We've got a ready-to-run car maker who wants a new servo for their 1:10 cars (steering and throttle) and for the throttle on the 1:8 trucks. It's a standard-size digital metal-gear servo, 100,000 a year, fitted on their line. The cars get driven through puddles and mud and then rinsed under a tap, and drowned servos are what comes back most, so it has to be waterproof. At 6 V they need 0.37 N m at stall and 400°/s, and it must hold 0.12 N m for good. The shortest horn is 10 mm, with the rod about 2 mm above the case. Steering horns are sprung, throttle horns aren't.

It has to drop into the cars as they are. The plate is 2 mm thick with a 41 x 20.5 mm opening, and the servo goes in from above with its lead on. Four screws sit on 48 x 10 mm, in rubber bushes that want 4.2 mm holes. The shaft is on the long centreline, 10 mm from the middle of that pattern. Horns have the 25-tooth, 5.9 mm spline and an M2.5 screw. There's 60 mm of length over everything, 30 mm below the plate's top face and 17 mm above it. Keep it under 60 g. The receiver gives 4.8 to 6 V through the usual three-pin plug at 2.54 mm, and one servo may draw 6 W at most. Neutral is a 1,520 µs pulse, and the radio asks for 60° each way. A wrong trim mustn't wreck it. Their repair bench wants to get at the gears with an ordinary cross-head driver.

On making it: we have moulding, turning, gear cutting, milling, grinding, presswork and board assembly in house. Die casters, sinter and metal-powder moulders, rubber moulders, heat treaters, platers, printers, and motor, bearing and fastener suppliers are all on call.

The designer's answer:

Heights are in mm above the servo's base. The output is at x = 10 from the middle of the body.

**1. What the car does to the shaft**

- Stall on the shortest horn gives 0.37 N m / 10 mm = 37 N sideways, 2 mm above the case.
- The lasting load of 0.12 N m is 6 N on a 20 mm horn.
- The plate fixes the body at just under 41 x 20.5 mm. I take 40.4 x 20 mm.

**2. Motor and ratio, chosen together**

An upright brushed motor, 15.5 x 17 mm, fits across the body. It runs at 12,500 rpm free and stalls at 3.8 mN m and 0.95 A, which is 5.7 W. Laid flat it would need a right-angle mesh. Upright, every axis is parallel and every gear is a spur.

I allow 63% for the gears, 2% loss in bridge and lead, and 0.025 N m drag from seal and sensor.

- Torque needs a ratio of at least 395 / (3.8 x 0.98 x 0.63) = 168.
- Speed, less 8% for drag, allows at most 12,500 x 0.92 / 66.7 rpm = 172.

The train gives 171.5.

**3. Four stages, folded over two pins**

Three stages would need 5.6:1 each. With an 11-tooth pinion of module 0.4 that is a 61-tooth wheel, 25 mm across, in a room under 18 mm wide. Four stages fit: 12:52, 13:51, 11:37 and 14:42.

Gears 1 and 3 turn separately on one 2 mm pin. Gear 2 turns above the motor on a 1.5 mm pin. The folding leaves little air: gear 1 passes the output shaft by 0.23 mm, and gear 3's wheel passes the shaft's collar by 0.21 mm.

**4. Metal in every gear**

Tooth force over face width and module, at stall:

| Mesh | Force | Force / (width x module) |
|---|---|---|
| Motor to gear 1 | 2.1 N | 6 MPa |
| Gear 1 to gear 2 | 7.2 N | 14 MPa |
| Gear 2 to gear 3 | 22 N | 17 MPa |
| Gear 3 to output | 53 N | 49 MPa |

Root stress is roughly three to five times the last column. The last mesh would put 150 MPa or more into a plastic tooth again and again, so both its gears are hardened steel.

A knock at twice stall puts up to 2 x 17 x 5 = 170 MPa into gear 2's pinion. Plastic teeth may strip there, and a stripped throttle may stay open, so the fast end is metal too.

- Gears 1 and 2 are hardened 420 stainless, like the output. In plastic they would be quieter and 4.2 g lighter.
- Gear 2's 11 teeth and the brass wheel they drive are each thinned by 0.03 mm for backlash.
- Gear 3 is a brass wheel on a 42CrMo4 pinion. The pinion's own teeth run on, turned down to 5.9 mm, as a spline in the wheel. A plain press fit would have to carry 0.15 N m by friction and would close the running bore.

At a friction of 0.15 between greased metals, the four meshes together lose 18%, and the pins and output bushes 20%. That leaves 0.82 x 0.80 = 66%, too close to the 63% allowed above to prove it on a guessed friction. The loss must be measured before release; if it is higher, motor and ratio must change.

**5. Output shaft and bushes**

The shaft is one piece of 420 stainless with wheel, spline and stop lug. It runs in two 6 x 10 x 2.5 mm oil-filled bronze bushes, 12.8 mm apart between centres. The horn puts 37 x 18.15 / 12.8 = 52 N on the upper bush, and the mesh can add 28 N. That is 80 N on 6 x 2.2 mm between chamfers, or 6 MPa, which is easy for sintered bronze at 67 rpm: it takes about 14 MPa. Ball bearings would have less friction, but they rust if the seal weeps and dent under knocks.

**6. Knowing the angle, and surviving a wrong trim**

A 220° potentiometer sits directly under the output, so it reads the shaft itself and not a gear behind backlash. A magnet and sensor would not wear, but would sit 13 mm from an iron-core motor. A sprung acetal coupler takes up play on the potentiometer's flats.

A lug on the output wheel meets shoulders in the top case at ±90°. That is beyond the 60° asked for and short of the potentiometer's ±110°. At stall the lug presses with 377 / 5.9 = 64 N; whether lug and shoulders stand a blow at full speed must be worked out before release.

A motor left stalled on a stop takes 5.7 W, which heats its 17 g by about 0.7 K a second. So when the potentiometer has stood still for 3 s under more than 45% drive, the control program cuts the drive to 45%. At 4.8 V that is 0.45 x 0.76 = 0.34 A, which leaves the lasting 0.12 N m with nothing to spare in moving, but friction helps to hold it. At 6 V it is 0.43 A, which leaves 0.16 N m and heats the winding with 0.45 x 0.45 x 5.7 = 1.15 W. By then the motor has warmed by 3 x 0.7 = 2 K, and its winding, with perhaps 2 g of copper, by up to 3 x 5.7 / (2 x 0.39) = 22 K. Full drive returns once the shaft moves.

**7. A case in three parts**

A tub with a separate gear plate would put one more fit between motor and gears. Instead the middle case has a moulded deck that seats the motor, both pins and the lower bush. The top case holds the other ends and the tabs. The bottom cover closes the electronics.

All three are PBT-GF30. It takes up little water, so the gear centres stay put in a wet car. Most walls are 1 to 1.25 mm.

Four 1.7 x 28 mm screws run from below through the cover and the middle case and reach 5.5 mm into the top case's pilots, point included.

**8. Eight ways in for water**

- Two seams: silicone rings 1 mm high in 0.75 mm grooves.
- Four screws: 0.6 mm O-rings in 0.45 mm glands under the heads.
- Shaft: a 1 mm O-ring in a 0.785 mm gap, above the upper bush.
- Lead: a rubber grommet with a 1.1 mm hole for each 1.3 mm core. One hole round a flat lead would leave channels between the cores.

The grommet's outer flange stops 5.8 mm above the base, so the servo can tilt into the opening lead first.

**9. Board and wires**

The board is 30.7 x 17 x 0.8 mm and lies under the motor, whose tags solder straight into it. An H-bridge of 4 A parts drives the 0.95 A motor. The potentiometer's three wires are long enough to fold, so they are soldered with the board beside the case.

Reversed at full speed, the motor would draw near 2 x 5.7 = 11 W for a moment. The control program therefore shorts its tags until the potentiometer stands still, and only then drives it back. From rest it takes 0.95 A x 6 V = 5.7 W at room temperature. A winding 20 K colder takes 8% more, or 6.2 W, so the board needs a current limit at 0.98 A, which isn't in the model yet. Braking first slows reversals a little. The program itself is still to be written.

**Making, at 100,000 a year**

- Case parts, coupler: injection moulded. The case walls are drafted, except the outside of the top case's 3 mm skirt below the tabs.
- Gears 1 and 2: metal injection moulded and hardened. A hob would have no run-out where their pinions meet wheel and cup. The gates sit in 0.4 mm pockets, so no vestige rubs.
- Output gear: metal injection moulded, then tapped, hardened, ground on both journals and blackened. Machining the wheel, lug and flatted recess from bar would take many set-ups.
- Motor pinion and both parts of gear 3: turned and hobbed. Gear 3's wheel is broached, and its pinion is hardened.
- Grommet and seam rings: compression moulded. Label: die-cut PET film in a recess. Control board: FR4, placed and soldered in house.
- Bought: motor, potentiometer, bushes, dowel pins, screws, O-rings, lead and plug. The pins are ordered 0 to 0.1 mm under length, because their blind sockets leave only 0.15 mm of end room.

**Assembly and service**

1. Press the lower bush and both pins into the middle case.
2. From below, fit the potentiometer and its screw, then glue in the motor with its pinion on. A pip on the deck sets its angle.
3. Solder the potentiometer's wires to the board, which already carries the lead and its grommet. Fold them in, seat and solder the board, and slide in the grommet.
4. From above, with the potentiometer centred, fit gear 1, gear 2, the output with its coupler, then gear 3. Grease them.
5. Put the shaft O-ring and upper bush in the top case. Lay the seam rings and the screws' O-rings, and close both covers.
6. Drive the four screws to 0.06 N m, test, and apply the label.

For repair, four cross-head screws free both covers. The top case then pulls off the two pins, which sit 0.01 mm tight in it, and the gears lift out. The motor is glued and soldered, so it is not a spare.

**Check against the brief**

| Target | Result |
|---|---|
| 0.37 N m at stall | 0.377 calculated; 2% margin, to be tested |
| 400°/s | 402 calculated; to be tested |
| 10 mm horn, rod 2 mm above the case | 6 MPa in the upper bush at stall; wear to be tested |
| 0.12 N m for good | about 0.34 A and 0.7 W of winding heat in a closed case; to be tested |
| 6 W | 5.8 W at stall with the logic, but missed with a cold winding until the current is limited; no more on reversing once the control program brakes the motor to rest first. That program is still to be written, and the braking to be tested with it |
| 60° each way, safe with wrong trim | met for travel, stops at 90°, their strength still to be shown; a motor stalled on a stop is to be cut after 3 s to 0.43 A at 6 V, or 1.15 W against 0.7 W under the lasting load. The control program that does this is still to be written; to be tested with it, also with stalls in quick succession |
| 60 mm long, 30 below, 17 above | met for the bare servo: 53.9, 26.4 and 15.1 mm, without lead and horn. The lead is drawn past the 60 mm and must turn short of it; horn screw and rubber bushes share 1.9 mm on top; to be tried in the car |
| Opening, holes, shaft place, spline, screw, plug | met: 40.4 x 20 mm body, 4.2 mm holes on 48 x 10 mm, shaft 10 mm from their middle, 25 teeth on 5.9 mm, M2.5, 2.54 mm; tilting in leaves an estimated 0.1 mm, to be tried in a plate |
| Metal gears | met: every gear is steel or brass |
| 60 g | 55.2 g, of which gears 1 and 2 are 5.1 g; the 4.8 g left must cover a long lead; to be weighed with it |
| 4.8 to 6 V, 1,520 µs neutral | provided for; to be tested with the control program |
| Puddles and rinsing | all eight paths sealed; to be tested |
| Cross-head access | met with a small driver; the recess is 1.7 mm across |

Weak spots, all still open:

- There is no clutch. A knock at twice stall torque puts up to 170 MPa into the brass teeth of gear 3, which yield at about 300 MPa, so one of some 3.5 times stall may bend them. The sprung steering horn guards against that, the throttle horn does not. The throttle's knocks must be measured, and gear 3's wheel made of steel if they reach that.
- Gear 1 turns steel on steel on its pin at up to about 2,700 rpm, and the fast end is louder than in plastic. Wear and noise are to be tested.
- Lost motion is a little over 1.1° at nominal sizes. Gear seats at opposite ends of their 0.115 mm position zone add more; how much is to be worked out.
- Only the grommet's grip stands between a pull on the lead and its solder joints. It must be pull-tested, and the cores clamped inside if they slip.

**Still open: the control program and the current limit**

The program is still to be written, and the board still needs its current limit. Until the program brakes the motor before each reversal and cuts a stalled one, and the limit keeps a cold motor within 6 W, they hold up the servo's release.

design.py (build123d, millimetres) builds the pieces and their assembly, and ends with product, the parts list, where each made piece names the folder of its shop programs. Its other words: bodies: what moves as one, the first standing still; joins: how the copies of a body hold; joints: a tree, each at 0 in the pose drawn; flexible: thin and springy; stops: copies that meet at the end of a range; couples: gears, screws, belts and cables; cables: drawn only; order: each copy with the way it comes from, and how far; show: about six seconds of the product at work; yearly: how many are made in a year; spec: the ratings, loads, sizes and flows of such a product; drives: what moves each axis; tools: tool points with their payload; tolerances: datums, sizes and fits that matter, by piece. Part 1 of 2:

FILE: design.py
"""Standard-size waterproof digital servo: one splined output, 171.5:1, 0.37 N m and 400 deg/s at 6 V."""
import math

from build123d import *


# ---- Case, outside
LENGTH, WIDTH, HEIGHT = 40.4, 20, 37.9
END_R, CORNER_R, EDGE_R, STEP_R = 60, 2, 0.5, 0.2  # bowed end walls, upright corners, top edges, edges of the steps
LOWER_SEAM, UPPER_SEAM, SEAM_BREAK, BASE_R = 2.9, 23.4, 0.12, 0.8  # a bevel marks each seam; the base's edge is round
DRAFT = 0.55
SHOULDER_Z, SIDE_LEAN, END_LEAN = 33.9, 0.2, (1.4, 0.3)  # how far the sides have come in at the shoulder, and the two ends more
RAMP_X, RAMP_ANGLE = -3, 6.5  # the shoulder falls toward the motor end
RISE_R, RISE_Z = 8.5, 34.5  # low rise over gear 3
KEYHOLE_R, KEYHOLE_Z, KEYHOLE_ANGLE, KEYHOLE_NECK, KEYHOLE_DRAFT = 8.9, 35.7, 134, (-3.85, 3.45), 5
BOSS_D, BOSS_Z, BOSS_DRAFT, RING_D, SHAFT_HOLE_D = 12.9, 37.3, 7, 10.8, 6.2
PAD_Z, PAD_FOOT_Z = 35.3, 31.8
# Shield outlines: back corner, a point on the side, front corner, x of the nose, back and front radius; for a pointed nose, the radius of its cheeks
PAD_TOP = ((-3.6, 9.3), (-9.5, 8.4), (-14.9, 6.5), -16, 1.5, 2, 45)
PAD_FOOT = ((-3.3, 9.6), (-9.8, 8.75), (-16.1, 6.6), -17.3, 1.6, 2.3, 30)
PAD_ROOM = ((-4.4, 8.1), (-9.3, 7.3), (-14.1, 5.6), -14.7, 0.8, 1.2)
LABEL = ((-4.1, 8.8), (-8.2, 8.2), (-12.9, 6.8), -13.5, 1.2, 1.8)
LABEL_T, LABEL_PLAY = 0.2, 0.06
TAB_Z, TAB_TOP, TAB_W, TAB_SPAN, TAB_END_R = 26.4, 28.5, 19, 53.9, 65
MOUNT_PITCH, MOUNT_D = (48, 10), 4.2  # standard servo mounting pattern
RIB_W, RIB_TOE, RIB_HEEL = 1.3, 26.4, (19, 31.5)
RELIEF_CORNER, RELIEF_Z = (15.1, 5.35), 1.7  # corners of the bottom cover, cut back for the screw heads

# ---- Case, inside
WALL, TOP_WALL, MIDDLE_WALL, ROOF, INSIDE_R = 1, 1.1, 1.25, 1.1, 0.3
LIP_H, LIP_T, LIP_PLAY, LEAD_IN = 1.2, 0.9, 0.06, 0.2
SEAM_CORD, GLAND_DEEP, GLAND_WIDE = (0.45, 1), 0.75, 0.56  # the seams' rings are oval, wide x high; they are squeezed by 0.25 and fill 84% of the gland
RIM = 0.5  # the low rib outside each gland
DECK_Z, DECK_TOP = 22, 23
SCREW_AT, SCREW_D, SCREW_L, SCREW_HEAD = (17.3, 7.55), 1.7, 28, (4.2, 1.4, 0.8)  # head: diameter, height, edge radius
SCREW_HOLE_D, PILOT_D, PILOT_TOP = 1.85, 1.35, 30.5
TOP_POST_R, MIDDLE_POST_R, DECK_PAD_R, SCREW_STEP_Z = 1.6, 2.1, 1.8, 21.6  # round the screws
SCREW_RING, SCREW_GLAND = (1.6, 0.6), (3.2, 0.45)  # bore x cord; diameter x depth
SHAFT_RING, SHAFT_GLAND = (6, 1), (7.55, 1.2)
NOTCH_W, NOTCH_TOP = 5.8, 5.6  # for the grommet, low enough for the servo to tilt into a 41 x 20.5 opening in a 2 mm plate
CRADLE_Z, CRADLE_X, LEDGE_T = 14, -5.6, 1.25  # ribs round the motor and above the board
HOOD_R, HOOD_ROOM_Z, HOOD_Z, HOOD_BOSS_R, HOOD_TOP = 3.4, 25, 25.9, 1.7, 27.7  # over the motor pinion
BOSS_WEB_W = 2.5  # joins the centre pin's boss to that of the potentiometer's screw
STOP_T, STOP_Y, STOP_Z, BUTTRESS_L = 1.6, 5, 30.1, 2.4  # shoulders for the stop lug
SOCKET_Z, PIN_GRIP, PIN_END_PLAY = 33.15, 0.01, 0.15  # the gear pins stand tight in blind sockets in deck and top case
PIN_SHORT = 0.1  # the pins are bought to a length band of 0 to this much under, so that none bottoms in both sockets

# ---- Gear train: (module, teeth, profile shift, thinning for backlash), 20 degree involutes
# Thinning and the plays of bores and journals leave 1.1 degrees of lost motion at the output.
SHIFT, PRESSURE_ANGLE, ROOT_FILLET = 0.4, 20, 0.35  # the fillet is a share of the module
MOTOR_PINION, WHEEL_1 = (0.3, 12, SHIFT, 0.03), (0.3, 52, -SHIFT, 0.02)
PINION_1, WHEEL_2 = (0.3, 13, SHIFT, 0.01), (0.3, 51, -0.3, 0.06)
ROOT_RELIEF = 0.04  # the second mesh reaches deeper than the others, so its two moulded gears have deeper roots
PINION_2, WHEEL_3 = (0.4, 11, SHIFT, 0.03), (0.4, 37, -SHIFT, 0.03)
PINION_3, OUTPUT_WHEEL = (0.4, 14, SHIFT, 0.015), (0.4, 42, -SHIFT, 0.04)
OUTPUT_X = 10
CENTRE_X = OUTPUT_X - PINION_3[0] * (PINION_3[1] + OUTPUT_WHEEL[1]) / 2
MOTOR_X = CENTRE_X - WHEEL_1[0] * (MOTOR_PINION[1] + WHEEL_1[1]) / 2
MOTOR_PINION_Z, MOTOR_PINION_H, MOTOR_PINION_LEAD = 22.9, 1.8, 0.1
GEAR_1_Z, WHEEL_1_H, GEAR_1_H, WHEEL_1_ROOM = 23.2, 1.2, 3.6, 8.2
GEAR_2_Z, WHEEL_2_H, CUP_R, CUP_TOP, GEAR_2_H, HUB_2_R = 24.8, 1.7, 3.7, 4.7, 8.2, 1.7
GATE_POCKET = (2, 0.4, 10)  # diameter, depth, draft: the gates' vestiges lie sunk in the undersides of the moulded wheels
GEAR_1_GATES, GEAR_2_GATES = (3.2, 1, 180), (5.3, 3, 180)  # radius, count, angle of the first: the melt's fronts meet in the middle of a tooth
GEAR_3_Z, PINION_3_H, WHEEL_3_H = GEAR_1_Z + GEAR_1_H, 3, 3.2
STUB_D, STUB_ROOT_D, STUB_GRIP = 5.9, 5.3, 0.02  # the steel pinion's teeth run on, turned down, as a spline in the brass wheel
CENTRE_PIN, CENTRE_PIN_Z = (2, 14), 20.7  # diameter x length
GEAR_2_PIN, GEAR_2_PIN_Z = (1.5, 8), 26.2
LUG_D, LUG_R, LUG_H = 2.5, 5.9, 2.8  # stop lug on the output wheel
TRAVEL, USUAL_SWING, WIDEST_SWING = 90, 60, 85  # degrees each way: to the stops, and as commanded
SEAT_ZONE, GEAR_BORE_BAND = 0.115, [-0.01, 0.055]  # position of the seats that set the gears' centres; under and over on the bores of gears 1 and 2
RUN_PLAY, MOULDED_GEAR_PLAY, MOULDED_PLAY, PRESS, BREAK = 0.03, 0.04, 0.12, 0.04, 0.15  # fits and edge breaks

# ---- Output shaft and bushes; the shaft's heights count from its foot
BUSH_BORE, BUSH_D, BUSH_H, BUSH_GRIP, JOURNAL_PLAY = 6, 10, 2.5, 0.03, 0.02  # the grip strains the seats by 0.3%
LOWER_BUSH_Z, UPPER_BUSH_Z, SEAT_R = DECK_TOP - BUSH_H, 33.3, 6.1
JOURNAL_D, COLLAR_D = BUSH_BORE - JOURNAL_PLAY, 6.7
OUTPUT_WHEEL_Z, OUTPUT_WHEEL_H, COLLAR_TOP = 6, 3, 12.6
OUTPUT_H, SPLINE_Z, SPLINE_NOSE = 21, 17, (5, 0.6)  # nose: diameter and height of the lead-in
SPLINE_TEETH, SPLINE_D, SPLINE_ROOT_D, SPLINE_LAND = 25, 5.9, 5.3, 0.1  # standard 25-tooth servo spline
HORN_THREAD, HORN_PITCH, HORN_DEPTH, HORN_DRILL_DEPTH = 2.5, 0.45, 6, 7.5  # M2.5
RECESS, RECESS_DEPTH, RECESS_DRAFT = (4.6, 4), 10, 0.3  # diameter x flats; it cores the shaft and takes the coupler
COUPLER_HEAD_H, COUPLER_BORE, COUPLER_LEAD, JAWS, JAW_L = 3, 1.6, 0.5, (4.1, 3.4), 5  # the head is pressed into the recess; the jaws, diameter x flats, are free to spring
POT_FLATS, JAW_GRIP, JAW_REACH = 2, 0.3, 2  # the jaws spring on the end of the potentiometer's flats: after creep 5 N mm without play, against its drag of 2
COUPLER_Z = RECESS_DEPTH - COUPLER_HEAD_H - JAW_L

# ---- Motor, potentiometer, board and lead
MOTOR_D, MOTOR_L, MOTOR_CAP_H, MOTOR_SHAFT_D, MOTOR_BOSS = 15.5, 17, 0.8, 2, (5, 0.8)  # the length includes the nylon end cap
MOTOR_TAIL, MOTOR_TAG, MOTOR_TAG_ROOT, MOTOR_TAG_Y = (4.4, 1.4), (1.4, 0.3, 2), 0.4, 5.9  # rear bearing and solder tags, which only the cap holds
PIP, PIP_X, PIP_HOLE = (1.5, 0.7), -5.5, (1.6, 1)  # one pip on the deck enters the can's face: it takes the torque, and sets tags and polarity within 0.5 degrees
POT_W, POT_H, POT_Z, POT_COLLAR = 11, 4.5, LOWER_BUSH_Z - WALL, (4.4, 0.8)
POT_SHAFT_D, POT_SHAFT_L, POT_TAG, POT_TAG_X, POT_TAG_PITCH = 3, WALL + COUPLER_Z + JAW_REACH, (0.3, 1, 2), 4.2, 2.5
POT_SCREW_X, POT_SCREW_L, POT_SCREW_HEAD, POT_SCREW_FLANGE, POT_BOSS_R, POT_RIB = 2.5, 6, (3.2, 1.4, 0.5), (5.5, 0.5), 1.85, (7, 17)
POT_DRAW, BOARD_PLAY = 0.12, 0.15  # the screw's boss ends short of the potentiometer, and the cover's lip short of the board
BOARD_X, BOARD_W, BOARD_T, BOARD_CORNER = (-14.7, 16), 17, 0.8, (1.1, 3.3)
BOARD_Z = DECK_Z - MOTOR_L - BOARD_T
TAIL_HOLE_D, TAG_HOLE_D, WIRE_HOLE_D = 4.8, 1.7, 0.9
LEAD_PAD_X, POT_PAD_X, PAD_PITCH = 14.6, 11.4, 2.3
CORE_D, LEAD_Z = 1.3, 4.7
CORE_HOLE_D, CORE_PITCH = 1.1, 1.6  # the cores are parted, and the grommet grips each of them all round
POT_WIRE_D, FOLD_X, FOLD_R = 0.7, 2, 2.3  # the potentiometer's wires are 35 long and lie folded, so the board is soldered outside the case
LOOP_X, LOOP_R = 37.5, 6  # the lead turns back behind the case
FLANGE_T, GROMMET_END, GROMMET_TIP, GROMMET_SQUEEZE = 0.9, 24.5, (5.6, 2.1), 0.2
PLUG, PLUG_PITCH, PLUG_BEVEL, PLUG_AT = (14, 7.9, 2.6), 2.54, 0.7, (18, 18)  # standard 3-pole servo plug

ON_BASE = (Align.CENTER, Align.CENTER, Align.MIN)
HANGING = (Align.CENTER, Align.CENTER, Align.MAX)
SCREWS = [(i * SCREW_AT[0], j * SCREW_AT[1]) for i in (-1, 1) for j in (-1, 1)]
LIP_INSET = TOP_WALL + LIP_PLAY
STEP_INSET = RIM + GLAND_WIDE


# ---- Outlines
def level(z):
    return Plane.XY.offset(z)


def bowed(length, width, end_r, corner_r, z):
    """A rectangle with bowed ends and round corners."""
    x = length / 2 - end_r + math.sqrt(end_r**2 - (width / 2) ** 2)
    with BuildSketch(level(z)) as outline:
        with BuildLine():
            for s in (1, -1):
                ThreePointArc((s * x, -s * width / 2), (s * length / 2, 0), (s * x, s * width / 2))
                Line((s * x, s * width / 2), (-s * x, s * width / 2))
        make_face()
        fillet(outline.vertices(), corner_r)
    return outline.sketch


def plan(z, inset=0, lean=0):
    """The case's outline at height z, set in all round by inset, and at the ends by the share lean of END_LEAN."""
    near, far = (lean * end for end in END_LEAN)
    return bowed(LENGTH - 2 * inset - near - far, WIDTH - 2 * inset, END_R - inset, max(CORNER_R - inset, 0.4), z).translate(((near - far) / 2, 0, 0))


def corners(z, corner, radius):
    """The four corners of the case beyond a point, each rounded on its inner side."""
    size = 8
    with BuildSketch(level(z)) as outline:
        with GridLocations(2 * corner[0] + size, 2 * corner[1] + size, 2, 2):
            RectangleRounded(size, size, radius)
    return outline.sketch


def room(z, inset, post_r, lean=0):
    """The inside of the case, between the four screw posts."""
    with BuildSketch(level(z)) as outline:
        add(plan(0, inset, lean))
        add(corners(0, (SCREW_AT[0] - post_r, SCREW_AT[1] - post_r), post_r), mode=Mode.SUBTRACT)
    return outline.sketch


def shield(z, sizes, grow=0):
    """The outline of the label and its pad."""
    back, side, front, nose, back_r, front_r, *cheek_r = sizes
    flip = lambda p: (p[0], -p[1])
    with BuildSketch(level(z)) as outline:
        with BuildLine():
            Line(flip(back), back)
            ThreePointArc(back, side, front)
            if cheek_r:
                RadiusArc(front, (nose, 0), -cheek_r[0])
                RadiusArc((nose, 0), flip(front), -cheek_r[0])
            else:
                ThreePointArc(front, (nose, 0), flip(front))
            ThreePointArc(flip(front), flip(side), flip(back))
        make_face()
        fillet(outline.vertices().filter_by(lambda v: math.isclose(v.X, front[0])), front_r)
        fillet(outline.vertices().group_by(Axis.X)[-1], back_r)
        if grow:
            offset(amount=grow)
    return outline.sketch


def keyhole(z, inset=0):
    """A circle about the output that runs out in a neck toward the label."""
    r, turn = KEYHOLE_R - inset, math.radians(KEYHOLE_ANGLE)
    x, y, neck_x, neck_y = OUTPUT_X + r * math.cos(turn), r * math.sin(turn), KEYHOLE_NECK[0] + inset, KEYHOLE_NECK[1] - inset
    with BuildSketch(level(z)) as outline:
        with BuildLine():
            head = ThreePointArc((x, -y), (OUTPUT_X + r, 0), (x, y))
            TangentArc((x, y), (neck_x, neck_y), tangent=head % 1)
            Line((neck_x, neck_y), (neck_x, -neck_y))
            TangentArc((x, -y), (neck_x, -neck_y), tangent=-(head % 0))
        make_face()
    return outline.sketch


def disc(z, x, r, y=0):
    with BuildSketch(level(z)) as outline:
        with Locations((x, y)):
            Circle(r)
    return outline.sketch


def strips(z, length, width, places):
    with BuildSketch(level(z)) as outline:
        with Locations(*places):
            Rectangle(length, width)
    return outline.sketch


def ramp(drop=0):
    """Side view of all that lies over the falling part of the shoulder."""
    top, run = SHOULDER_Z - drop, LENGTH / 2
    slope = math.tan(math.radians(RAMP_ANGLE))
    with BuildSketch(Plane.XZ) as outline:
        Polygon((RAMP_X - run, top - run * slope), (RAMP_X + 2, top + 2 * slope), (RAMP_X - run, top + 2), align=None)
    return outline.sketch


def tip_d(gear):
    module, count, shift, _ = gear
    return module * (count + 2 + 2 * shift)


def teeth(z, gear, thinner=0, deeper=0):
    """An involute spur gear with rounded roots, and one tooth on +x."""
    module, count, shift, thinning = gear
    alpha = math.radians(PRESSURE_ANGLE)
    pitch_r, tip_r = module * count / 2, tip_d(gear) / 2
    base_r, root_r = pitch_r * math.cos(alpha), tip_r - 2.25 * module - deeper
    involute = lambda a: math.tan(a) - a
    at_pitch = (module * (math.pi / 2 + 2 * shift * math.tan(alpha)) - thinning - thinner) / (2 * pitch_r)
    half = lambda r: at_pitch + involute(alpha) - involute(math.acos(min(base_r / r, 1)))
    polar = lambda r, a: (r * math.cos(a), r * math.sin(a))
    fillet_r = ROOT_FILLET * module
    fillet_angle = math.asin(fillet_r / (root_r + fillet_r))
    neck_r = (root_r + fillet_r) * math.cos(fillet_angle)
    foot_r = base_r if base_r > neck_r + 0.1 * module else neck_r
    toe = half(foot_r) + fillet_angle
    flank = (foot_r, (foot_r + tip_r) / 2, tip_r)
    step = 2 * math.pi / count
    with BuildLine() as tooth:
        for s in (-1, 1):
            ThreePointArc(*(polar(r, s * half(r)) for r in flank))
            if foot_r > neck_r:
                Line(polar(neck_r, s * half(foot_r)), polar(foot_r, s * half(foot_r)))
            RadiusArc(polar(neck_r, s * half(foot_r)), polar(root_r, s * toe), s * fillet_r)
        ThreePointArc(*(polar(tip_r, s * half(tip_r)) for s in (-1, 0, 1)))
        ThreePointArc(polar(root_r, toe), polar(root_r, step / 2), polar(root_r, step - toe))
    with BuildSketch(level(z)) as outline:
        add(Face(Wire([edge.rotate(Axis.Z, 360 * k / count) for k in range(count) for edge in tooth.edges()])))
    return outline.sketch


def serration(z):
    """The spline's straight-sided teeth, with a land at tip and root."""
    step, tip, root = 360 / SPLINE_TEETH, SPLINE_D / 2, SPLINE_ROOT_D / 2
    land = math.degrees(SPLINE_LAND / SPLINE_D)
    tooth = ((root, land - step / 2), (tip, -land), (tip, land), (root, step / 2 - land))
    with BuildSketch(level(z)) as outline:
        Polygon(*(Vector(r, 0).rotate(Axis.Z, k * step + turn) for k in range(SPLINE_TEETH) for r, turn in tooth), align=None)
    return outline.sketch


def stub_hole(z):
    """The splined hole in the wheel of gear 3, tight on flanks and tips of the pinion's stub."""
    with BuildSketch(level(z)) as outline:
        add(teeth(0, PINION_3, STUB_GRIP), rotation=180 / PINION_3[1])
        Circle((STUB_D - STUB_GRIP) / 2, mode=Mode.INTERSECT)
        Circle(STUB_ROOT_D / 2)
    return outline.sketch


def flatted(z, size, grow=0):
    """A circle with two flats."""
    d, flats = (s + grow for s in size)
    with BuildSketch(level(z)) as outline:
        Circle(d / 2)
        Rectangle(2 * d, flats, mode=Mode.INTERSECT)
    return outline.sketch


def section(*points):
    """Half of a round piece as (radius, height), to revolve about z."""
    with BuildSketch(Plane.XZ) as outline:
        Polygon(*points, align=None)
    return outline.sketch


def plateau(outline, height, draft):
    """A drafted step with a rounded outer edge."""
    with BuildPart() as step:
        extrude(outline, height, taper=draft)
        fillet(step.edges().group_by(Axis.Z)[-1 if height > 0 else 0], STEP_R)
    return step.part


def bore(x, y, mouth, end, d, lead=LEAD_IN):
    """A hole from height mouth to height end, with a lead-in at its mouth."""
    way = math.copysign(1, end - mouth)
    with BuildPart() as hole:
        revolve(section((0, mouth), (d / 2 + lead, mouth), (d / 2, mouth + way * lead), (d / 2, end), (0, end)), Axis.Z)
    return hole.part.translate((x, y, 0))


# ---- Case
def make_top_case():
    inner_roof = SHOULDER_Z - WALL
    with BuildPart() as case:
        # Skin: skirt, leaning walls, falling shoulder
        extrude(plan(UPPER_SEAM), TAB_Z - UPPER_SEAM)
        chamfer(case.edges().group_by(Axis.Z)[0], SEAM_BREAK)
        loft([plan(TAB_Z), plan(TAB_TOP, SIDE_LEAN / 4), plan(SHOULDER_Z, SIDE_LEAN, 1)], ruled=True)
        extrude(ramp(), WIDTH, both=True, mode=Mode.SUBTRACT)
        top = [f for f in case.faces().filter_by(GeomType.PLANE) if f.normal_at().Z > 0.9]
        fillet([e for f in top for e in f.edges() if e.length < WIDTH - 2 or abs(e.center().Y) > 1 or abs(e.center().X - RAMP_X) > 1], EDGE_R)
        # Low rise, keyhole, label pad and stepped boss
        add(plateau(disc(inner_roof, CENTRE_X, RISE_R + 0.1), RISE_Z - inner_roof, KEYHOLE_DRAFT))
        add(plateau(keyhole(SHOULDER_Z), KEYHOLE_Z - SHOULDER_Z, KEYHOLE_DRAFT))
        with BuildPart() as pad:
            loft([shield(PAD_FOOT_Z, PAD_FOOT), shield(PAD_Z, PAD_TOP)], ruled=True)
            fillet(pad.edges().group_by(Axis.Z)[-1], BREAK)
        extrude(shield(PAD_Z - LABEL_T, LABEL, LABEL_PLAY), LABEL_T, mode=Mode.SUBTRACT)
        add(plateau(disc(KEYHOLE_Z, OUTPUT_X, BOSS_D / 2), BOSS_Z - KEYHOLE_Z, BOSS_DRAFT))
        add(plateau(disc(BOSS_Z, OUTPUT_X, RING_D / 2), HEIGHT - BOSS_Z, BOSS_DRAFT))
        # Mounting tabs with their ribs
        add(plateau(bowed(TAB_SPAN, TAB_W, TAB_END_R, CORNER_R, TAB_Z), TAB_TOP - TAB_Z, 2 * DRAFT))
        with BuildSketch(Plane.XZ):
            Polygon((-RIB_TOE, TAB_TOP), (RIB_TOE, TAB_TOP), RIB_HEEL, (-RIB_HEEL[0], RIB_HEEL[1]), align=None)
        extrude(amount=RIB_W / 2, both=True)
        with BuildSketch(level(TAB_Z)):
            with GridLocations(*MOUNT_PITCH, 2, 2):
                Circle(MOUNT_D / 2)
        extrude(amount=TAB_TOP - TAB_Z, mode=Mode.SUBTRACT)
        # Gear room, with the pilot and the gland of the seam
        with BuildPart(mode=Mode.SUBTRACT):
            loft([room(UPPER_SEAM, TOP_WALL, TOP_POST_R), room(TAB_TOP, TOP_WALL + 0.06, TOP_POST_R + 0.06),
                  room(inner_roof, TOP_WALL + SIDE_LEAN * 0.6, TOP_POST_R + 0.12, 0.6)], ruled=True)
            extrude(ramp(WALL), WIDTH, both=True, mode=Mode.SUBTRACT)
            extrude(shield(PAD_FOOT_Z - 1, PAD_ROOM), PAD_Z - LABEL_T - WALL - PAD_FOOT_Z + 1, taper=1)
            extrude(disc(PAD_FOOT_Z, CENTRE_X, RISE_R - 0.6), RISE_Z - ROOF - PAD_FOOT_Z, taper=1)
            extrude(keyhole(PAD_FOOT_Z, ROOF), KEYHOLE_Z - ROOF - PAD_FOOT_Z, taper=1)
            extrude(plan(UPPER_SEAM, RIM), GLAND_DEEP)
            # What hangs from the roof: bush seat, pin sockets, stop shoulders with their buttresses
            extrude(disc(KEYHOLE_Z, OUTPUT_X, SEAT_R), UPPER_BUSH_Z - KEYHOLE_Z, taper=1, mode=Mode.SUBTRACT)
            for x, (d, _) in ((CENTRE_X, CENTRE_PIN), (MOTOR_X, GEAR_2_PIN)):
                extrude(disc(SOCKET_Z, x, d / 2 + WALL), PAD_Z - SOCKET_Z, mode=Mode.SUBTRACT)
            stop_x = OUTPUT_X - LUG_D / 2 - STOP_T / 2
            stops = [(stop_x, s * (STOP_Y + WIDTH / 2) / 2) for s in (-1, 1)]
            extrude(strips(STOP_Z, STOP_T, WIDTH / 2 - STOP_Y, stops), KEYHOLE_Z - STOP_Z, mode=Mode.SUBTRACT)
            buttresses = [(stop_x - (STOP_T + BUTTRESS_L) / 2, s * LUG_R) for s in (-1, 1)]
            extrude(strips(STOP_Z, BUTTRESS_L, ROOF, buttresses), KEYHOLE_Z - STOP_Z, mode=Mode.SUBTRACT)
        # Bush seat, O-ring gland, shaft hole, pin sockets and screw pilots
        add(bore(OUTPUT_X, 0, UPPER_BUSH_Z, UPPER_BUSH_Z + BUSH_H, BUSH_D), mode=Mode.SUBTRACT)
        extrude(disc(UPPER_BUSH_Z + BUSH_H, OUTPUT_X, SHAFT_GLAND[0] / 2), SHAFT_GLAND[1], mode=Mode.SUBTRACT)
        extrude(disc(UPPER_BUSH_Z, OUTPUT_X, SHAFT_HOLE_D / 2), HEIGHT - UPPER_BUSH_Z, mode=Mode.SUBTRACT)
        for x, (d, length), z in ((CENTRE_X, CENTRE_PIN, CENTRE_PIN_Z), (MOTOR_X, GEAR_2_PIN, GEAR_2_PIN_Z)):
            add(bore(x, 0, SOCKET_Z, z + length + PIN_END_PLAY, d - PIN_GRIP, BREAK), mode=Mode.SUBTRACT)
        for x, y in SCREWS:
            add(bore(x, y, UPPER_SEAM + GLAND_DEEP, PILOT_TOP, PILOT_D), mode=Mode.SUBTRACT)
    return case.part


def middle_skin():
    with BuildPart() as skin:
        extrude(plan(LOWER_SEAM + SEAM_BREAK), UPPER_SEAM - LOWER_SEAM - SEAM_BREAK, taper=DRAFT)
        extrude(plan(LOWER_SEAM + SEAM_BREAK), -SEAM_BREAK, taper=45)
    return skin.part


def wheel_1_room():
    with BuildPart() as space:
        extrude(disc(HOOD_TOP, CENTRE_X, WHEEL_1_ROOM), DECK_TOP - HOOD_TOP, taper=DRAFT)
    return space.part


def core_holes(x):
    """End view of the grommet's holes for the lead's three cores."""
    with BuildSketch(Plane.YZ.offset(x)) as outline:
        with Locations((0, LEAD_Z)):
            with GridLocations(CORE_PITCH, 0, 3, 1):
                Circle(CORE_HOLE_D / 2)
    return outline.sketch


def notch(grow=0):
    """End view of the grommet's notch."""
    half, top = NOTCH_W / 2 + grow, NOTCH_TOP + grow
    with BuildSketch(Plane.YZ.offset(LENGTH / 2 - 2 * WALL)) as outline:
        Polygon((-half - 0.1, LOWER_SEAM), (half + 0.1, LOWER_SEAM), (half, top), (-half, top), align=None)
        fillet(outline.vertices().group_by(Axis.Y)[-1], EDGE_R)
    return outline.sketch


def make_middle_case():
    motor_r, board_top = MOTOR_D / 2 + MOULDED_PLAY / 2, BOARD_Z + BOARD_T
    draft = (DECK_Z - LOWER_SEAM) * math.tan(math.radians(DRAFT))
    with BuildPart() as case:
        add(middle_skin())
        # Deck: a low step carries the seam's ring, and between the screws a lip pilots the top case
        extrude(plan(UPPER_SEAM, LIP_INSET), LIP_H)
        chamfer(case.edges().group_by(Axis.Z)[-1], BREAK)
        extrude(plan(UPPER_SEAM, STEP_INSET), GLAND_DEEP)
        extrude(corners(UPPER_SEAM + GLAND_DEEP, [at - DECK_PAD_R for at in SCREW_AT], DECK_PAD_R), LIP_H, mode=Mode.SUBTRACT)
        extrude(room(DECK_TOP, LIP_INSET + LIP_T, DECK_PAD_R), HOOD_Z - DECK_TOP, mode=Mode.SUBTRACT)
        # Hood over the motor pinion, open toward gear 1; it carries the pin of gear 2
        extrude(disc(DECK_TOP, MOTOR_X, HOOD_R), HOOD_Z - DECK_TOP, taper=1)
        extrude(disc(HOOD_Z, MOTOR_X, HOOD_BOSS_R), HOOD_TOP - HOOD_Z, taper=1)
        add(wheel_1_room(), mode=Mode.SUBTRACT)
        extrude(disc(DECK_TOP, CENTRE_X, CENTRE_PIN[0] / 2 + WALL), GEAR_1_Z - DECK_TOP)
        # Room for motor and board, with the gland of the lower seam
        with BuildPart(mode=Mode.SUBTRACT):
            loft([room(LOWER_SEAM, MIDDLE_WALL, MIDDLE_POST_R), room(DECK_Z, MIDDLE_WALL + draft, MIDDLE_POST_R + draft)], ruled=True)
            extrude(disc(LOWER_SEAM, MOTOR_X, motor_r + draft), DECK_Z - LOWER_SEAM, taper=DRAFT)
            extrude(plan(LOWER_SEAM, RIM), GLAND_DEEP, taper=2 * DRAFT)
            # Motor cradle
            with BuildSketch(level(DECK_Z)) as cradle:
                with Locations((MOTOR_X, 0)):
                    Circle(motor_r + ROOF)
                split(bisect_by=Plane.YZ.offset(CRADLE_X))
                with Locations((CRADLE_X, 0)):
                    Rectangle(ROOF, WIDTH)
                with Locations((MOTOR_X, 0)):
                    Circle(motor_r, mode=Mode.SUBTRACT)
            extrude(amount=CRADLE_Z - DECK_Z, taper=DRAFT, mode=Mode.SUBTRACT)
            # Ribs that the board lies against
            ledges = [(x, s * (motor_r + WALL)) for x in (MOTOR_X, OUTPUT_X) for s in (-1, 1)]
            extrude(strips(DECK_Z, LEDGE_T, 2 * WALL, ledges), board_top - DECK_Z, taper=DRAFT, mode=Mode.SUBTRACT)
            # Bush seat, pin boss, the potentiometer's ribs and screw boss, and the web between the two bosses
            extrude(disc(DECK_Z, OUTPUT_X, SEAT_R), POT_Z - DECK_Z, taper=1, mode=Mode.SUBTRACT)
            extrude(disc(DECK_Z, CENTRE_X, CENTRE_X - MOTOR_X - motor_r), CENTRE_PIN_Z - WALL - DECK_Z, taper=1, mode=Mode.SUBTRACT)
            keys = [(OUTPUT_X, s * (POT_W + MOULDED_PLAY + WALL) / 2) for s in (-1, 1)]
            extrude(strips(DECK_Z, POT_RIB[0], WALL, keys), POT_RIB[1] - DECK_Z, taper=DRAFT, mode=Mode.SUBTRACT)
            extrude(disc(DECK_Z, POT_SCREW_X, POT_BOSS_R), POT_Z - POT_H + POT_DRAW - DECK_Z, taper=DRAFT, mode=Mode.SUBTRACT)
            web = strips(DECK_Z, POT_SCREW_X - CENTRE_X, BOSS_WEB_W, [((CENTRE_X + POT_SCREW_X) / 2, 0)])
            extrude(web, CENTRE_PIN_Z - WALL - DECK_Z, taper=1, mode=Mode.SUBTRACT)
        extrude(notch(), 3 * WALL, mode=Mode.SUBTRACT)
        # Pip that clocks the motor
        add(plateau(disc(DECK_Z, MOTOR_X + PIP_X, PIP[0] / 2), -PIP[1], 0))
        # Holes
        add(bore(MOTOR_X, 0, DECK_Z, HOOD_ROOM_Z, MOTOR_BOSS[0] + RUN_PLAY), mode=Mode.SUBTRACT)
        add(bore(MOTOR_X, 0, HOOD_TOP, GEAR_2_PIN_Z, GEAR_2_PIN[0] - PIN_GRIP, BREAK), mode=Mode.SUBTRACT)
        add(bore(CENTRE_X, 0, GEAR_1_Z, CENTRE_PIN_Z, CENTRE_PIN[0] - PIN_GRIP, BREAK), mode=Mode.SUBTRACT)
        add(bore(OUTPUT_X, 0, DECK_TOP, LOWER_BUSH_Z, BUSH_D), mode=Mode.SUBTRACT)
        add(bore(OUTPUT_X, 0, POT_Z, LOWER_BUSH_Z, POT_COLLAR[0] + MOULDED_PLAY), mode=Mode.SUBTRACT)
        add(bore(POT_SCREW_X, 0, POT_Z - POT_H + POT_DRAW, DECK_Z, PILOT_D), mode=Mode.SUBTRACT)
        for x, y in SCREWS:
            extrude(disc(SCREW_STEP_Z, x, SCREW_HOLE_D / 2, y), UPPER_SEAM + LIP_H - SCREW_STEP_Z, mode=Mode.SUBTRACT)
            with Locations((x, y, LOWER_SEAM)):
                Cone(SCREW_HOLE_D / 2 + draft, SCREW_HOLE_D / 2, SCREW_STEP_Z - LOWER_SEAM, align=ON_BASE, mode=Mode.SUBTRACT)
    return case.part


def make_bottom_cover():
    inset, post_r, step_top = MIDDLE_WALL + LIP_PLAY, MIDDLE_POST_R + LIP_PLAY, LOWER_SEAM + GLAND_DEEP
    with BuildPart() as cover:
        extrude(plan(LOWER_SEAM - SEAM_BREAK), SEAM_BREAK - LOWER_SEAM, taper=2 * DRAFT)
        fillet(cover.edges().group_by(Axis.Z)[0], BASE_R)
        extrude(plan(LOWER_SEAM - SEAM_BREAK), SEAM_BREAK, taper=45)
        # A step carries the seam's ring, and bears on the screw posts
        extrude(plan(LOWER_SEAM, STEP_INSET), GLAND_DEEP)
        # Lip that pilots the middle case and shuts the board in, with a gap for the grommet
        extrude(room(step_top, inset, post_r), BOARD_Z - BOARD_PLAY - step_top)
        chamfer(cover.edges().group_by(Axis.Z)[-1], BREAK)
        extrude(strips(step_top, 6 * WALL, NOTCH_W + 2 * (FLANGE_T + LEAD_IN), [(LENGTH / 2, 0)]), LIP_H, mode=Mode.SUBTRACT)
        with BuildPart(mode=Mode.SUBTRACT) as hollow:
            loft([room(BOARD_Z, inset + LIP_T, post_r + LIP_T), room(ROOF, inset + LIP_T + LIP_PLAY, post_r + LIP_T + LIP_PLAY)], ruled=True)
            fillet(hollow.edges().group_by(Axis.Z)[0], INSIDE_R)
        # Corner reliefs, screw holes and O-ring glands
        extrude(corners(0, RELIEF_CORNER, SCREW_AT[0] - RELIEF_CORNER[0]), RELIEF_Z, mode=Mode.SUBTRACT)
        for x, y in SCREWS:
            extrude(disc(RELIEF_Z, x, SCREW_HOLE_D / 2, y), step_top - RELIEF_Z, mode=Mode.SUBTRACT)
            extrude(disc(RELIEF_Z, x, SCREW_GLAND[0] / 2, y), SCREW_GLAND[1], mode=Mode.SUBTRACT)
    return cover.part


def make_seam_ring():
    """Moulded to the outline of the step that it lies round, and drawn at its free height."""
    path = plan(0, STEP_INSET - SEAM_CORD[0] / 2).wire()
    with BuildPart() as ring:
        with BuildSketch(Plane(path @ 0, x_dir=(0, 0, 1), z_dir=path % 0)):
            Ellipse(SEAM_CORD[1] / 2, SEAM_CORD[0] / 2)
        sweep(path=path)
    return ring.part


def make_label():
    with BuildPart() as label:
        extrude(shield(0, LABEL), LABEL_T)
    return label.part


def make_grommet():
    outside, top, outer_top = LENGTH / 2, NOTCH_TOP + FLANGE_T, NOTCH_TOP + GROMMET_SQUEEZE
    inside = outside - MIDDLE_WALL - FLANGE_T - 0.1
    with BuildPart() as grommet:
        # Two flanges, with the case's wall between them; the outer one laps the wall at the sides only
        extrude(strips(LOWER_SEAM, outside + FLANGE_T - inside, NOTCH_W + 2 * FLANGE_T, [((outside + FLANGE_T + inside) / 2, 0)]), top - LOWER_SEAM)
        extrude(strips(outer_top, 2 * MIDDLE_WALL, WIDTH, [(outside + WALL / 2, 0)]), FLANGE_T, mode=Mode.SUBTRACT)
        fillet(grommet.edges().filter_by(Axis.X).filter_by_position(Axis.Z, outer_top, top), EDGE_R)
        with BuildPart(mode=Mode.SUBTRACT):
            extrude(plan(LOWER_SEAM), top - LOWER_SEAM)
            extrude(plan(LOWER_SEAM, MIDDLE_WALL), top - LOWER_SEAM, mode=Mode.SUBTRACT)
            extrude(notch(GROMMET_SQUEEZE), 3 * WALL, mode=Mode.SUBTRACT)
        # The seam's gland runs on under it
        extrude(plan(LOWER_SEAM, RIM), GLAND_DEEP, mode=Mode.SUBTRACT)
        # Tapered tail, and the holes that seal and grip the cores
        with BuildSketch(Plane.YZ.offset(outside + FLANGE_T)):
            with Locations((0, (LOWER_SEAM + outer_top) / 2)):
                RectangleRounded(NOTCH_W + FLANGE_T, outer_top - LOWER_SEAM - 0.1, EDGE_R)
        with BuildSketch(Plane.YZ.offset(GROMMET_END)):
            with Locations((0, LEAD_Z)):
                RectangleRounded(*GROMMET_TIP, EDGE_R)
        loft()
        extrude(core_holes(inside), GROMMET_END - inside, mode=Mode.SUBTRACT)
    return grommet.part


# ---- Gears
def make_motor_pinion():
    with BuildPart() as pinion:
        extrude(teeth(0, MOTOR_PINION), MOTOR_PINION_H)
        add(bore(0, 0, 0, MOTOR_PINION_H, MOTOR_SHAFT_D, MOTOR_PINION_LEAD), mode=Mode.SUBTRACT)
    return pinion.part


def gate_pockets(radius, count, first):
    """A ring of pockets in the underside of a moulded wheel."""
    d, depth, draft = GATE_POCKET
    with BuildPart() as pockets:
        with PolarLocations(radius, count, first):
            add(plateau(disc(0, 0, d / 2), depth, draft))
    return pockets.part


def make_gear_1():
    with BuildPart() as gear:
        extrude(teeth(0, WHEEL_1), WHEEL_1_H)
        extrude(teeth(WHEEL_1_H, PINION_1, deeper=ROOT_RELIEF), GEAR_1_H - WHEEL_1_H)
        add(bore(0, 0, 0, GEAR_1_H, CENTRE_PIN[0] + MOULDED_GEAR_PLAY), mode=Mode.SUBTRACT)
        add(gate_pockets(*GEAR_1_GATES), mode=Mode.SUBTRACT)
    return gear.part


def make_gear_2():
    seat = HOOD_TOP - GEAR_2_Z
    with BuildPart() as gear:
        extrude(teeth(0, WHEEL_2, deeper=ROOT_RELIEF), WHEEL_2_H)
        # The tall hub is a cup that covers the hood
        extrude(disc(WHEEL_2_H, 0, CUP_R + ROOF), CUP_TOP - WHEEL_2_H, taper=1)
        extrude(disc(0, 0, CUP_R), CUP_TOP - ROOF, taper=1, mode=Mode.SUBTRACT)
        extrude(disc(CUP_TOP - ROOF, 0, HUB_2_R), seat - CUP_TOP + ROOF, taper=1)
        rounds = gear.edges().filter_by(lambda e: e.is_closed)
        fillet([e for e in rounds if any(math.isclose(e.center().Z, z) for z in (WHEEL_2_H, CUP_TOP - ROOF, CUP_TOP))], INSIDE_R)
        extrude(teeth(CUP_TOP, PINION_2), GEAR_2_H - CUP_TOP)
        add(bore(0, 0, seat, GEAR_2_H, GEAR_2_PIN[0] + MOULDED_GEAR_PLAY), mode=Mode.SUBTRACT)
        add(gate_pockets(*GEAR_2_GATES), mode=Mode.SUBTRACT)
    return gear.part


def make_gear_3_pinion():
    stub, tip, top = STUB_D / 2, tip_d(PINION_3) / 2 + LEAD_IN, PINION_3_H + WHEEL_3_H
    with BuildPart() as pinion:
        # It runs on the centre pin over its whole length; the wheel stops on the ends of the full teeth
        extrude(teeth(0, PINION_3), top)
        revolve(section((tip, PINION_3_H), (stub, PINION_3_H), (stub, top - LEAD_IN), (stub - LEAD_IN, top), (tip, top)), Axis.Z, mode=Mode.SUBTRACT)
        add(bore(0, 0, 0, top, CENTRE_PIN[0] + RUN_PLAY, BREAK), mode=Mode.SUBTRACT)
    return pinion.part


def make_gear_3_wheel():
    with BuildPart() as wheel:
        extrude(teeth(0, WHEEL_3), WHEEL_3_H)
        add(bore(0, 0, 0, WHEEL_3_H, STUB_ROOT_D), mode=Mode.SUBTRACT)
        extrude(stub_hole(0), WHEEL_3_H, mode=Mode.SUBTRACT)
    return wheel.part


def make_output_gear():
    journal, spline, nose = JOURNAL_D / 2, SPLINE_D / 2, SPLINE_NOSE[0] / 2
    wheel_top = OUTPUT_WHEEL_Z + OUTPUT_WHEEL_H
    with BuildPart() as gear:
        # Spline with its lead-in
        extrude(serration(SPLINE_Z), OUTPUT_H - SPLINE_Z)
        slope = (spline - nose) / SPLINE_NOSE[1]
        revolve(section((nose, OUTPUT_H), (nose + 2 * slope, OUTPUT_H - 2), (nose + 2 * slope, OUTPUT_H)), Axis.Z, mode=Mode.SUBTRACT)
        # Lower journal, thrust collar, upper journal, wheel
        revolve(section((0, 0), (journal - LEAD_IN, 0), (journal, LEAD_IN), (journal, wheel_top), (COLLAR_D / 2, wheel_top), (COLLAR_D / 2, COLLAR_TOP),
                        (journal, COLLAR_TOP), (journal, SPLINE_Z - LEAD_IN), (spline - 0.02, SPLINE_Z), (0, SPLINE_Z)), Axis.Z)
        extrude(teeth(OUTPUT_WHEEL_Z, OUTPUT_WHEEL), OUTPUT_WHEEL_H)
        # Stop lug, horn screw, recess for the coupler
        add(plateau(disc(wheel_top, LUG_R, LUG_D / 2), LUG_H, DRAFT))
        extrude(disc(OUTPUT_H, 0, HORN_THREAD / 2), -HORN_DEPTH, mode=Mode.SUBTRACT)
        extrude(disc(OUTPUT_H, 0, (HORN_THREAD - HORN_PITCH) / 2), -HORN_DRILL_DEPTH, mode=Mode.SUBTRACT)
        extrude(flatted(0, RECESS), RECESS_DEPTH, taper=RECESS_DRAFT, mode=Mode.SUBTRACT)
    return gear.part


def make_pot_coupler():
    head_grow = PRESS - 2 * (RECESS_DEPTH - COUPLER_HEAD_H) * math.tan(math.radians(RECESS_DRAFT))
    lean = math.tan(math.radians(DRAFT))
    half = lambda z: (POT_FLATS - JAW_GRIP) / 2 + (JAW_REACH - z) * lean
    with BuildPart() as coupler:
        extrude(flatted(JAW_L, RECESS, head_grow), COUPLER_HEAD_H - COUPLER_LEAD)
        extrude(flatted(JAW_L + COUPLER_HEAD_H - COUPLER_LEAD, RECESS, head_grow), COUPLER_LEAD, taper=30)
        extrude(flatted(JAW_L, JAWS), -JAW_L, taper=DRAFT)
        # Slot between the jaws, with its lead-in
        side = [(half(0) + COUPLER_LEAD / 2, 0), (half(COUPLER_LEAD), COUPLER_LEAD), (half(JAW_L), JAW_L)]
        with BuildSketch(Plane.YZ) as slot:
            Polygon(*side, *((-y, z) for y, z in reversed(side)), align=None)
            fillet(slot.vertices().group_by(Axis.Y)[-1], INSIDE_R)
        extrude(amount=JAWS[0], both=True, mode=Mode.SUBTRACT)
        extrude(disc(JAW_REACH, 0, COUPLER_BORE / 2), JAW_L + COUPLER_HEAD_H, mode=Mode.SUBTRACT)
    return coupler.part


# ---- Board
MOTOR_TAGS = [(MOTOR_X, s * MOTOR_TAG_Y) for s in (-1, 1)]
LEAD_PADS = [(LEAD_PAD_X, k * PAD_PITCH) for k in (-1, 0, 1)]
POT_PADS = [(POT_PAD_X, k * PAD_PITCH) for k in (-1, 0, 1)]
BOARD_HALF = [(BOARD_X[1], BOARD_W / 2 - BOARD_CORNER[1]), (BOARD_X[1] - BOARD_CORNER[0] + 0.6, BOARD_W / 2 - BOARD_CORNER[1]),
              (BOARD_X[1] - BOARD_CORNER[0], BOARD_W / 2 - BOARD_CORNER[1] + 0.6), (BOARD_X[1] - BOARD_CORNER[0], BOARD_W / 2), (BOARD_X[0], BOARD_W / 2)]
BOARD_OUTLINE = BOARD_HALF + [(x, -y) for x, y in reversed(BOARD_HALF)]


def make_board():
    with BuildPart() as board:
        with BuildSketch():
            Polygon(*BOARD_OUTLINE, align=None)
            for places, d in (([(MOTOR_X, 0)], TAIL_HOLE_D), (MOTOR_TAGS, TAG_HOLE_D), (LEAD_PADS + POT_PADS, WIRE_HOLE_D)):
                with Locations(*places):
                    Circle(d / 2, mode=Mode.SUBTRACT)
        extrude(amount=BOARD_T)
    return board.part


# ---- Bought parts
def make_bush():
    with BuildPart() as bush:
        Cylinder((BUSH_D + BUSH_GRIP) / 2, BUSH_H, align=ON_BASE)
        Cylinder(BUSH_BORE / 2, BUSH_H, align=ON_BASE, mode=Mode.SUBTRACT)
        chamfer(bush.edges().filter_by(GeomType.CIRCLE), BREAK)
    return bush.part


def make_motor_can():
    length = MOTOR_L - MOTOR_CAP_H
    with BuildPart() as can:
        Cylinder(MOTOR_D / 2, length, align=HANGING)
        fillet(can.edges().group_by(Axis.Z)[-1], 0.6)
        Cylinder(MOTOR_BOSS[0] / 2, MOTOR_BOSS[1], align=ON_BASE)
        extrude(disc(0, PIP_X, PIP_HOLE[0] / 2), -PIP_HOLE[1], mode=Mode.SUBTRACT)
        extrude(disc(-length, 0, (MOTOR_SHAFT_D + RUN_PLAY) / 2), length + MOTOR_BOSS[1], mode=Mode.SUBTRACT)
    return can.part


def make_motor_cap():
    """The insulating end of the motor: it stands on the board, and keeps the can off pads and tags."""
    with BuildPart() as cap:
        Cylinder(MOTOR_D / 2, MOTOR_CAP_H, align=ON_BASE)
        Cylinder(MOTOR_TAIL[0] / 2, MOTOR_TAIL[1], align=HANGING)
        extrude(strips(0, *MOTOR_TAG[:2], [(0, s * MOTOR_TAG_Y) for s in (-1, 1)]), MOTOR_TAG_ROOT, mode=Mode.SUBTRACT)
    return cap.part


def make_motor_tag():
    with BuildPart() as tag:
        extrude(strips(MOTOR_TAG_ROOT, *MOTOR_TAG[:2], [(0, 0)]), -MOTOR_TAG_ROOT - MOTOR_TAG[2])
    return tag.part


def make_motor_rotor():
    length = MOTOR_L - MOTOR_CAP_H
    with BuildPart() as rotor:
        extrude(disc(-length, 0, MOTOR_SHAFT_D / 2), length + MOTOR_PINION_Z - DECK_Z)
        extrude(disc(MOTOR_PINION_Z - DECK_Z, 0, (MOTOR_SHAFT_D + PRESS) / 2), MOTOR_PINION_H)  # the knurled end is drawn smooth, over its crests
        chamfer(rotor.edges().group_by(Axis.Z)[-1], MOTOR_PINION_LEAD)
    return rotor.part


def make_pot_body():
    with BuildPart() as body:
        Box(POT_W, POT_W, POT_H, align=HANGING)
        fillet(body.edges().filter_by(Axis.Z), 1)
        Cylinder(POT_COLLAR[0] / 2, POT_COLLAR[1], align=ON_BASE)
        with Locations((POT_TAG_X, 0, -POT_H)):
            with GridLocations(0, POT_TAG_PITCH, 1, 3):
                Box(*POT_TAG, align=HANGING)
        extrude(disc(WALL - POT_H, 0, (POT_SHAFT_D + RUN_PLAY) / 2), POT_H + POT_COLLAR[1], mode=Mode.SUBTRACT)
    return body.part


def make_pot_shaft():
    with BuildPart() as shaft:
        extrude(disc(WALL - POT_H, 0, POT_SHAFT_D / 2), POT_H - WALL + POT_SHAFT_L)
        flats = [(0, s * (POT_FLATS + POT_SHAFT_D) / 2) for s in (-1, 1)]
        extrude(strips(POT_COLLAR[1], POT_SHAFT_D, POT_SHAFT_D, flats), POT_SHAFT_L, mode=Mode.SUBTRACT)
        chamfer(shaft.edges().group_by(Axis.Z)[-1], LEAD_IN)
    return shaft.part


def tapping_screw(length, head, flange=None):
    """Screw for plastics, with a cross recess."""
    r, (head_d, head_h, head_r) = SCREW_D / 2, head
    with BuildPart() as screw:
        Cylinder(head_d / 2, head_h, align=ON_BASE)
        fillet(screw.edges().group_by(Axis.Z)[-1], head_r)
        revolve(section((0, -length), (0.15, -length), (r, 0.8 * SCREW_D - length), (r, 0), (0, 0)), Axis.Z)
        if flange:
            Cylinder(flange[0] / 2, flange[1], align=ON_BASE)
        with Locations((0, 0, head_h)):
            for turn in (0, 90):
                Box(SCREW_D, 0.4, 0.8, rotation=(0, 0, turn), align=HANGING, mode=Mode.SUBTRACT)
    return screw.part


def make_case_screw():
    return tapping_screw(SCREW_L, SCREW_HEAD)


def make_pot_screw():
    return tapping_screw(POT_SCREW_L, POT_SCREW_HEAD, POT_SCREW_FLANGE)


def make_pin(d, length):
    with BuildPart() as pin:
        Cylinder(d / 2, length, align=ON_BASE)
        chamfer(pin.edges().filter_by(GeomType.CIRCLE), d / 10)
    return pin.part


def make_o_ring(bore_d, cord):
    with BuildPart() as ring:
        Torus((bore_d + cord) / 2, cord / 2)
    return ring.part


def make_plug():
    length, width, height = PLUG
    with BuildPart() as plug:
        Box(length, width, height, align=(Align.MAX, Align.CENTER, Align.MIN))
        chamfer(plug.edges().filter_by(Axis.X).group_by(Axis.Z)[-1], PLUG_BEVEL)
        with Locations((-length, 0, height / 2)):
            with GridLocations(0, PLUG_PITCH, 1, 3):
                Box(6, 1, 1, align=(Align.MIN, Align.CENTER, Align.CENTER), mode=Mode.SUBTRACT)
        with Locations((-length / 2, 0, height)):
            with GridLocations(0, PLUG_PITCH, 1, 3):
                Box(3, 1.4, 0.4, align=HANGING, mode=Mode.SUBTRACT)
    return plug.part

if __name__ == "__main__":
    bush, case_screw, seam_ring, screw_ring, motor_tag = make_bush(), make_case_screw(), make_seam_ring(), make_o_ring(*SCREW_RING), make_motor_tag()
    assembly = Compound(children=[
        Location() * make_middle_case(),  # Middle case-1
        Location() * make_top_case(),  # Top case-1
        Location() * make_bottom_cover(),  # Bottom cover-1
        Location((0, 0, PAD_Z - LABEL_T)) * make_label(),  # Label-1
        Location() * make_grommet(),  # Grommet-1
        Location((MOTOR_X, 0, DECK_Z)) * make_motor_can(),  # Motor can-1
        Location((MOTOR_X, 0, DECK_Z - MOTOR_L)) * make_motor_cap(),  # Motor end cap-1
        *[Location((x, y, DECK_Z - MOTOR_L)) * motor_tag for x, y in MOTOR_TAGS],  # Motor tag
        Location((MOTOR_X, 0, DECK_Z)) * make_motor_rotor(),  # Motor rotor-1
        Location((MOTOR_X, 0, MOTOR_PINION_Z), (0, 0, 180 / MOTOR_PINION[1])) * make_motor_pinion(),  # Motor pinion-1
        Location((CENTRE_X, 0, GEAR_1_Z)) * make_gear_1(),  # Gear 1-1
        Location((MOTOR_X, 0, GEAR_2_Z)) * make_gear_2(),  # Gear 2-1
        Location((CENTRE_X, 0, GEAR_3_Z), (0, 0, 180 / PINION_3[1])) * make_gear_3_pinion(),  # Gear 3 pinion-1
        Location((CENTRE_X, 0, GEAR_3_Z + PINION_3_H)) * make_gear_3_wheel(),  # Gear 3 wheel-1
        Location((OUTPUT_X, 0, LOWER_BUSH_Z)) * make_output_gear(),  # Output gear-1
        Location((OUTPUT_X, 0, LOWER_BUSH_Z + COUPLER_Z)) * make_pot_coupler(),  # Potentiometer coupler-1
        Location((CENTRE_X, 0, CENTRE_PIN_Z)) * make_pin(*CENTRE_PIN),  # Centre pin-1
        Location((MOTOR_X, 0, GEAR_2_PIN_Z)) * make_pin(*GEAR_2_PIN),  # Gear 2 pin-1
        *[Location((OUTPUT_X, 0, z)) * bush for z in (LOWER_BUSH_Z, UPPER_BUSH_Z)],  # Bush
        Location((OUTPUT_X, 0, POT_Z)) * make_pot_body(),  # Potentiometer body-1
        Location((OUTPUT_X, 0, POT_Z)) * make_pot_shaft(),  # Potentiometer shaft-1
        Location((POT_SCREW_X, 0, POT_Z - POT_H), (180, 0, 0)) * make_pot_screw(),  # Potentiometer screw-1
        Location((0, 0, BOARD_Z)) * make_board(),  # Control board-1
        Location((OUTPUT_X, 0, UPPER_BUSH_Z + BUSH_H + SHAFT_GLAND[1] / 2)) * make_o_ring(*SHAFT_RING),  # Shaft O-ring-1
        *[Location((0, 0, z + GLAND_DEEP / 2)) * seam_ring for z in (LOWER_SEAM, UPPER_SEAM)],  # Seam O-ring
        *[Location((x, y, RELIEF_Z + SCREW_GLAND[1] / 2)) * screw_ring for x, y in SCREWS],  # Screw O-ring
        *[Location((x, y, RELIEF_Z), (180, 0, 0)) * case_screw for x, y in SCREWS],  # Case screw
        Location((*PLUG_AT, 0)) * make_plug(),  # Plug-1
    ])

CASE = {"material": "PBT-GF30", "finish": "#3c3b3b plastic"}
MOTOR = f"brushed DC motor {MOTOR_D} x {MOTOR_L}, three-pole, knurled 2 mm shaft, locating hole in the face, nylon end cap with two tags, 6 V, 12500 rpm without load, stall 3.8 mN m at 0.95 A"
POT = "servo potentiometer 11 mm square, 5k linear, 220 deg, flatted 3 mm shaft"
MOTOR_PARTS = ["Motor can-1", "Motor end cap-1", "Motor tag-1", "Motor tag-2", "Motor rotor-1"]
UP, DOWN = [0, 0, 1], [0, 0, -1]
STAGES = [  # follower, driver, their gears, and the copies that mesh
    ("gear 3", "output", PINION_3, OUTPUT_WHEEL, "Gear 3 pinion-1", "Output gear-1"),
    ("gear 2", "gear 3", PINION_2, WHEEL_3, "Gear 2-1", "Gear 3 wheel-1"),
    ("gear 1", "gear 2", PINION_1, WHEEL_2, "Gear 1-1", "Gear 2-1"),
    ("rotor", "gear 1", MOTOR_PINION, WHEEL_1, "Motor pinion-1", "Gear 1-1"),
]


def dowel(d, length):
    return {"bought": f"hardened dowel pin {d} m6 x {length}, length 0/-{PIN_SHORT}, steel, otherwise ISO 8734", "material": "hardened steel, 60 HRC", "finish": "ground steel"}


def hinge(name, x, z, **more):
    return {"name": name, "type": "hinge", "on": "case", "moves": name, "at": [x, 0, z], "axis": UP, **more}


def seats(*places):
    """Position tolerance of the seats (x, z) in a case."""
    return {"features": [{"at": [x, 0, z], "position": SEAT_ZONE} for x, z in places]}


def lead_core(k, colour):
    """Core k of the flat lead (-1, 0, 1), from its pad through the grommet to the plug."""
    y, parted = k * CORE_D, k * CORE_PITCH
    way = [([*LEAD_PADS[k + 1], BOARD_Z + BOARD_T + CORE_D / 2], [1, 0, 0.1]), ([LENGTH / 2 - MIDDLE_WALL, parted, LEAD_Z], [1, 0, 0]), ([GROMMET_END, parted, LEAD_Z], [1, 0, 0]),
           ([31, y - 0.1, LEAD_Z], [1, 0.05, 0]), ([LOOP_X - 0.3 * y, y + 0.8, 4.4], [1, 0.3, -0.05]),
           ([LOOP_X + LOOP_R - y, PLUG_AT[1] / 2, 3.5], [0, 1, -0.15]), ([LOOP_X - 3, PLUG_AT[1] - y, PLUG[2] / 2], [-1, 0, 0]),
           ([PLUG_AT[0], PLUG_AT[1] - k * PLUG_PITCH, PLUG[2] / 2], [-1, 0, 0])]
    return {"d": CORE_D, "finish": f"{colour} plastic", "through": [["case", at, heading] for at, heading in way]}


def pot_wire(k, colour):
    """Wire k of the potentiometer (-1, 0, 1): down from its tag, along under the body, round the fold, and back over the controller to its pad."""
    tag_x, tag_z, (pad_x, y), low = OUTPUT_X + POT_TAG_X, POT_Z - POT_H - POT_TAG[2], POT_PADS[k + 1], BOARD_Z + BOARD_T + FOLD_R
    way = [([tag_x, k * POT_TAG_PITCH, tag_z], DOWN), ([tag_x - FOLD_R, y, tag_z - FOLD_R], [-1, 0, 0]), ([FOLD_X, y, low + 2 * FOLD_R], [-1, 0, 0]),
           ([FOLD_X - FOLD_R, y, low + FOLD_R], DOWN), ([FOLD_X, y, low], [1, 0, 0]), ([pad_x - FOLD_R, y, low], [1, 0, 0]), ([pad_x, y, low - FOLD_R], DOWN)]
    return {"d": POT_WIRE_D, "finish": f"{colour} plastic", "through": [["case", at, heading] for at, heading in way]}


def put(copies, way, travel):
    return {"put": copies if isinstance(copies, list) else [copies], "from": way, "travel": travel}


def four(name):
    return [f"{name}-{k}" for k in range(1, 5)]


product = {
    "name": "Digital metal gear servo, standard size",
    "yearly": 100000,
    "pieces": {
        "Top case": {"folder": "top_case", **CASE},
        "Middle case": {"folder": "middle_case", **CASE},
        "Bottom cover": {"folder": "bottom_cover", **CASE},
        "Label": {"folder": "label", "material": "PET", "finish": "#1f6fd0 plastic"},
        "Grommet": {"folder": "grommet", "material": "rubber NBR", "finish": "black rubber"},
        "Motor pinion": {"folder": "motor_pinion", "material": "brass C360", "finish": "brass"},
        "Gear 1": {"folder": "gear_1", "material": "stainless steel 420", "finish": "steel"},
        "Gear 2": {"folder": "gear_2", "material": "stainless steel 420", "finish": "steel"},
        "Gear 3 pinion": {"folder": "gear_3_pinion", "material": "alloy steel 42CrMo4", "finish": "steel"},
        "Gear 3 wheel": {"folder": "gear_3_wheel", "material": "brass C360", "finish": "brass"},
        "Output gear": {"folder": "output_gear", "material": "stainless steel 420", "finish": "blackened steel"},
        "Potentiometer coupler": {"folder": "pot_coupler", "material": "acetal (POM)", "finish": "white plastic", "flexible": True},  # its jaws are 0.8 thick
        "Seam O-ring": {"folder": "seam_ring", "material": "silicone", "finish": "black rubber"},  # 50 Shore A
        "Control board": {"folder": "control_board", "material": "FR4", "finish": "green plastic"},
        "Bush": {"bought": f"sintered bronze bush {BUSH_BORE} x {BUSH_D} x {BUSH_H}, sized and oil-filled", "material": "sintered bronze", "finish": "bronze"},
        "Motor can": {"bought": MOTOR, "material": "steel", "finish": "zinc steel", "grams": 16.8},
        "Motor end cap": {"bought": MOTOR, "material": "PA6", "finish": "white plastic", "grams": 0.2},
        "Motor tag": {"bought": MOTOR, "material": "brass", "finish": "brass"},
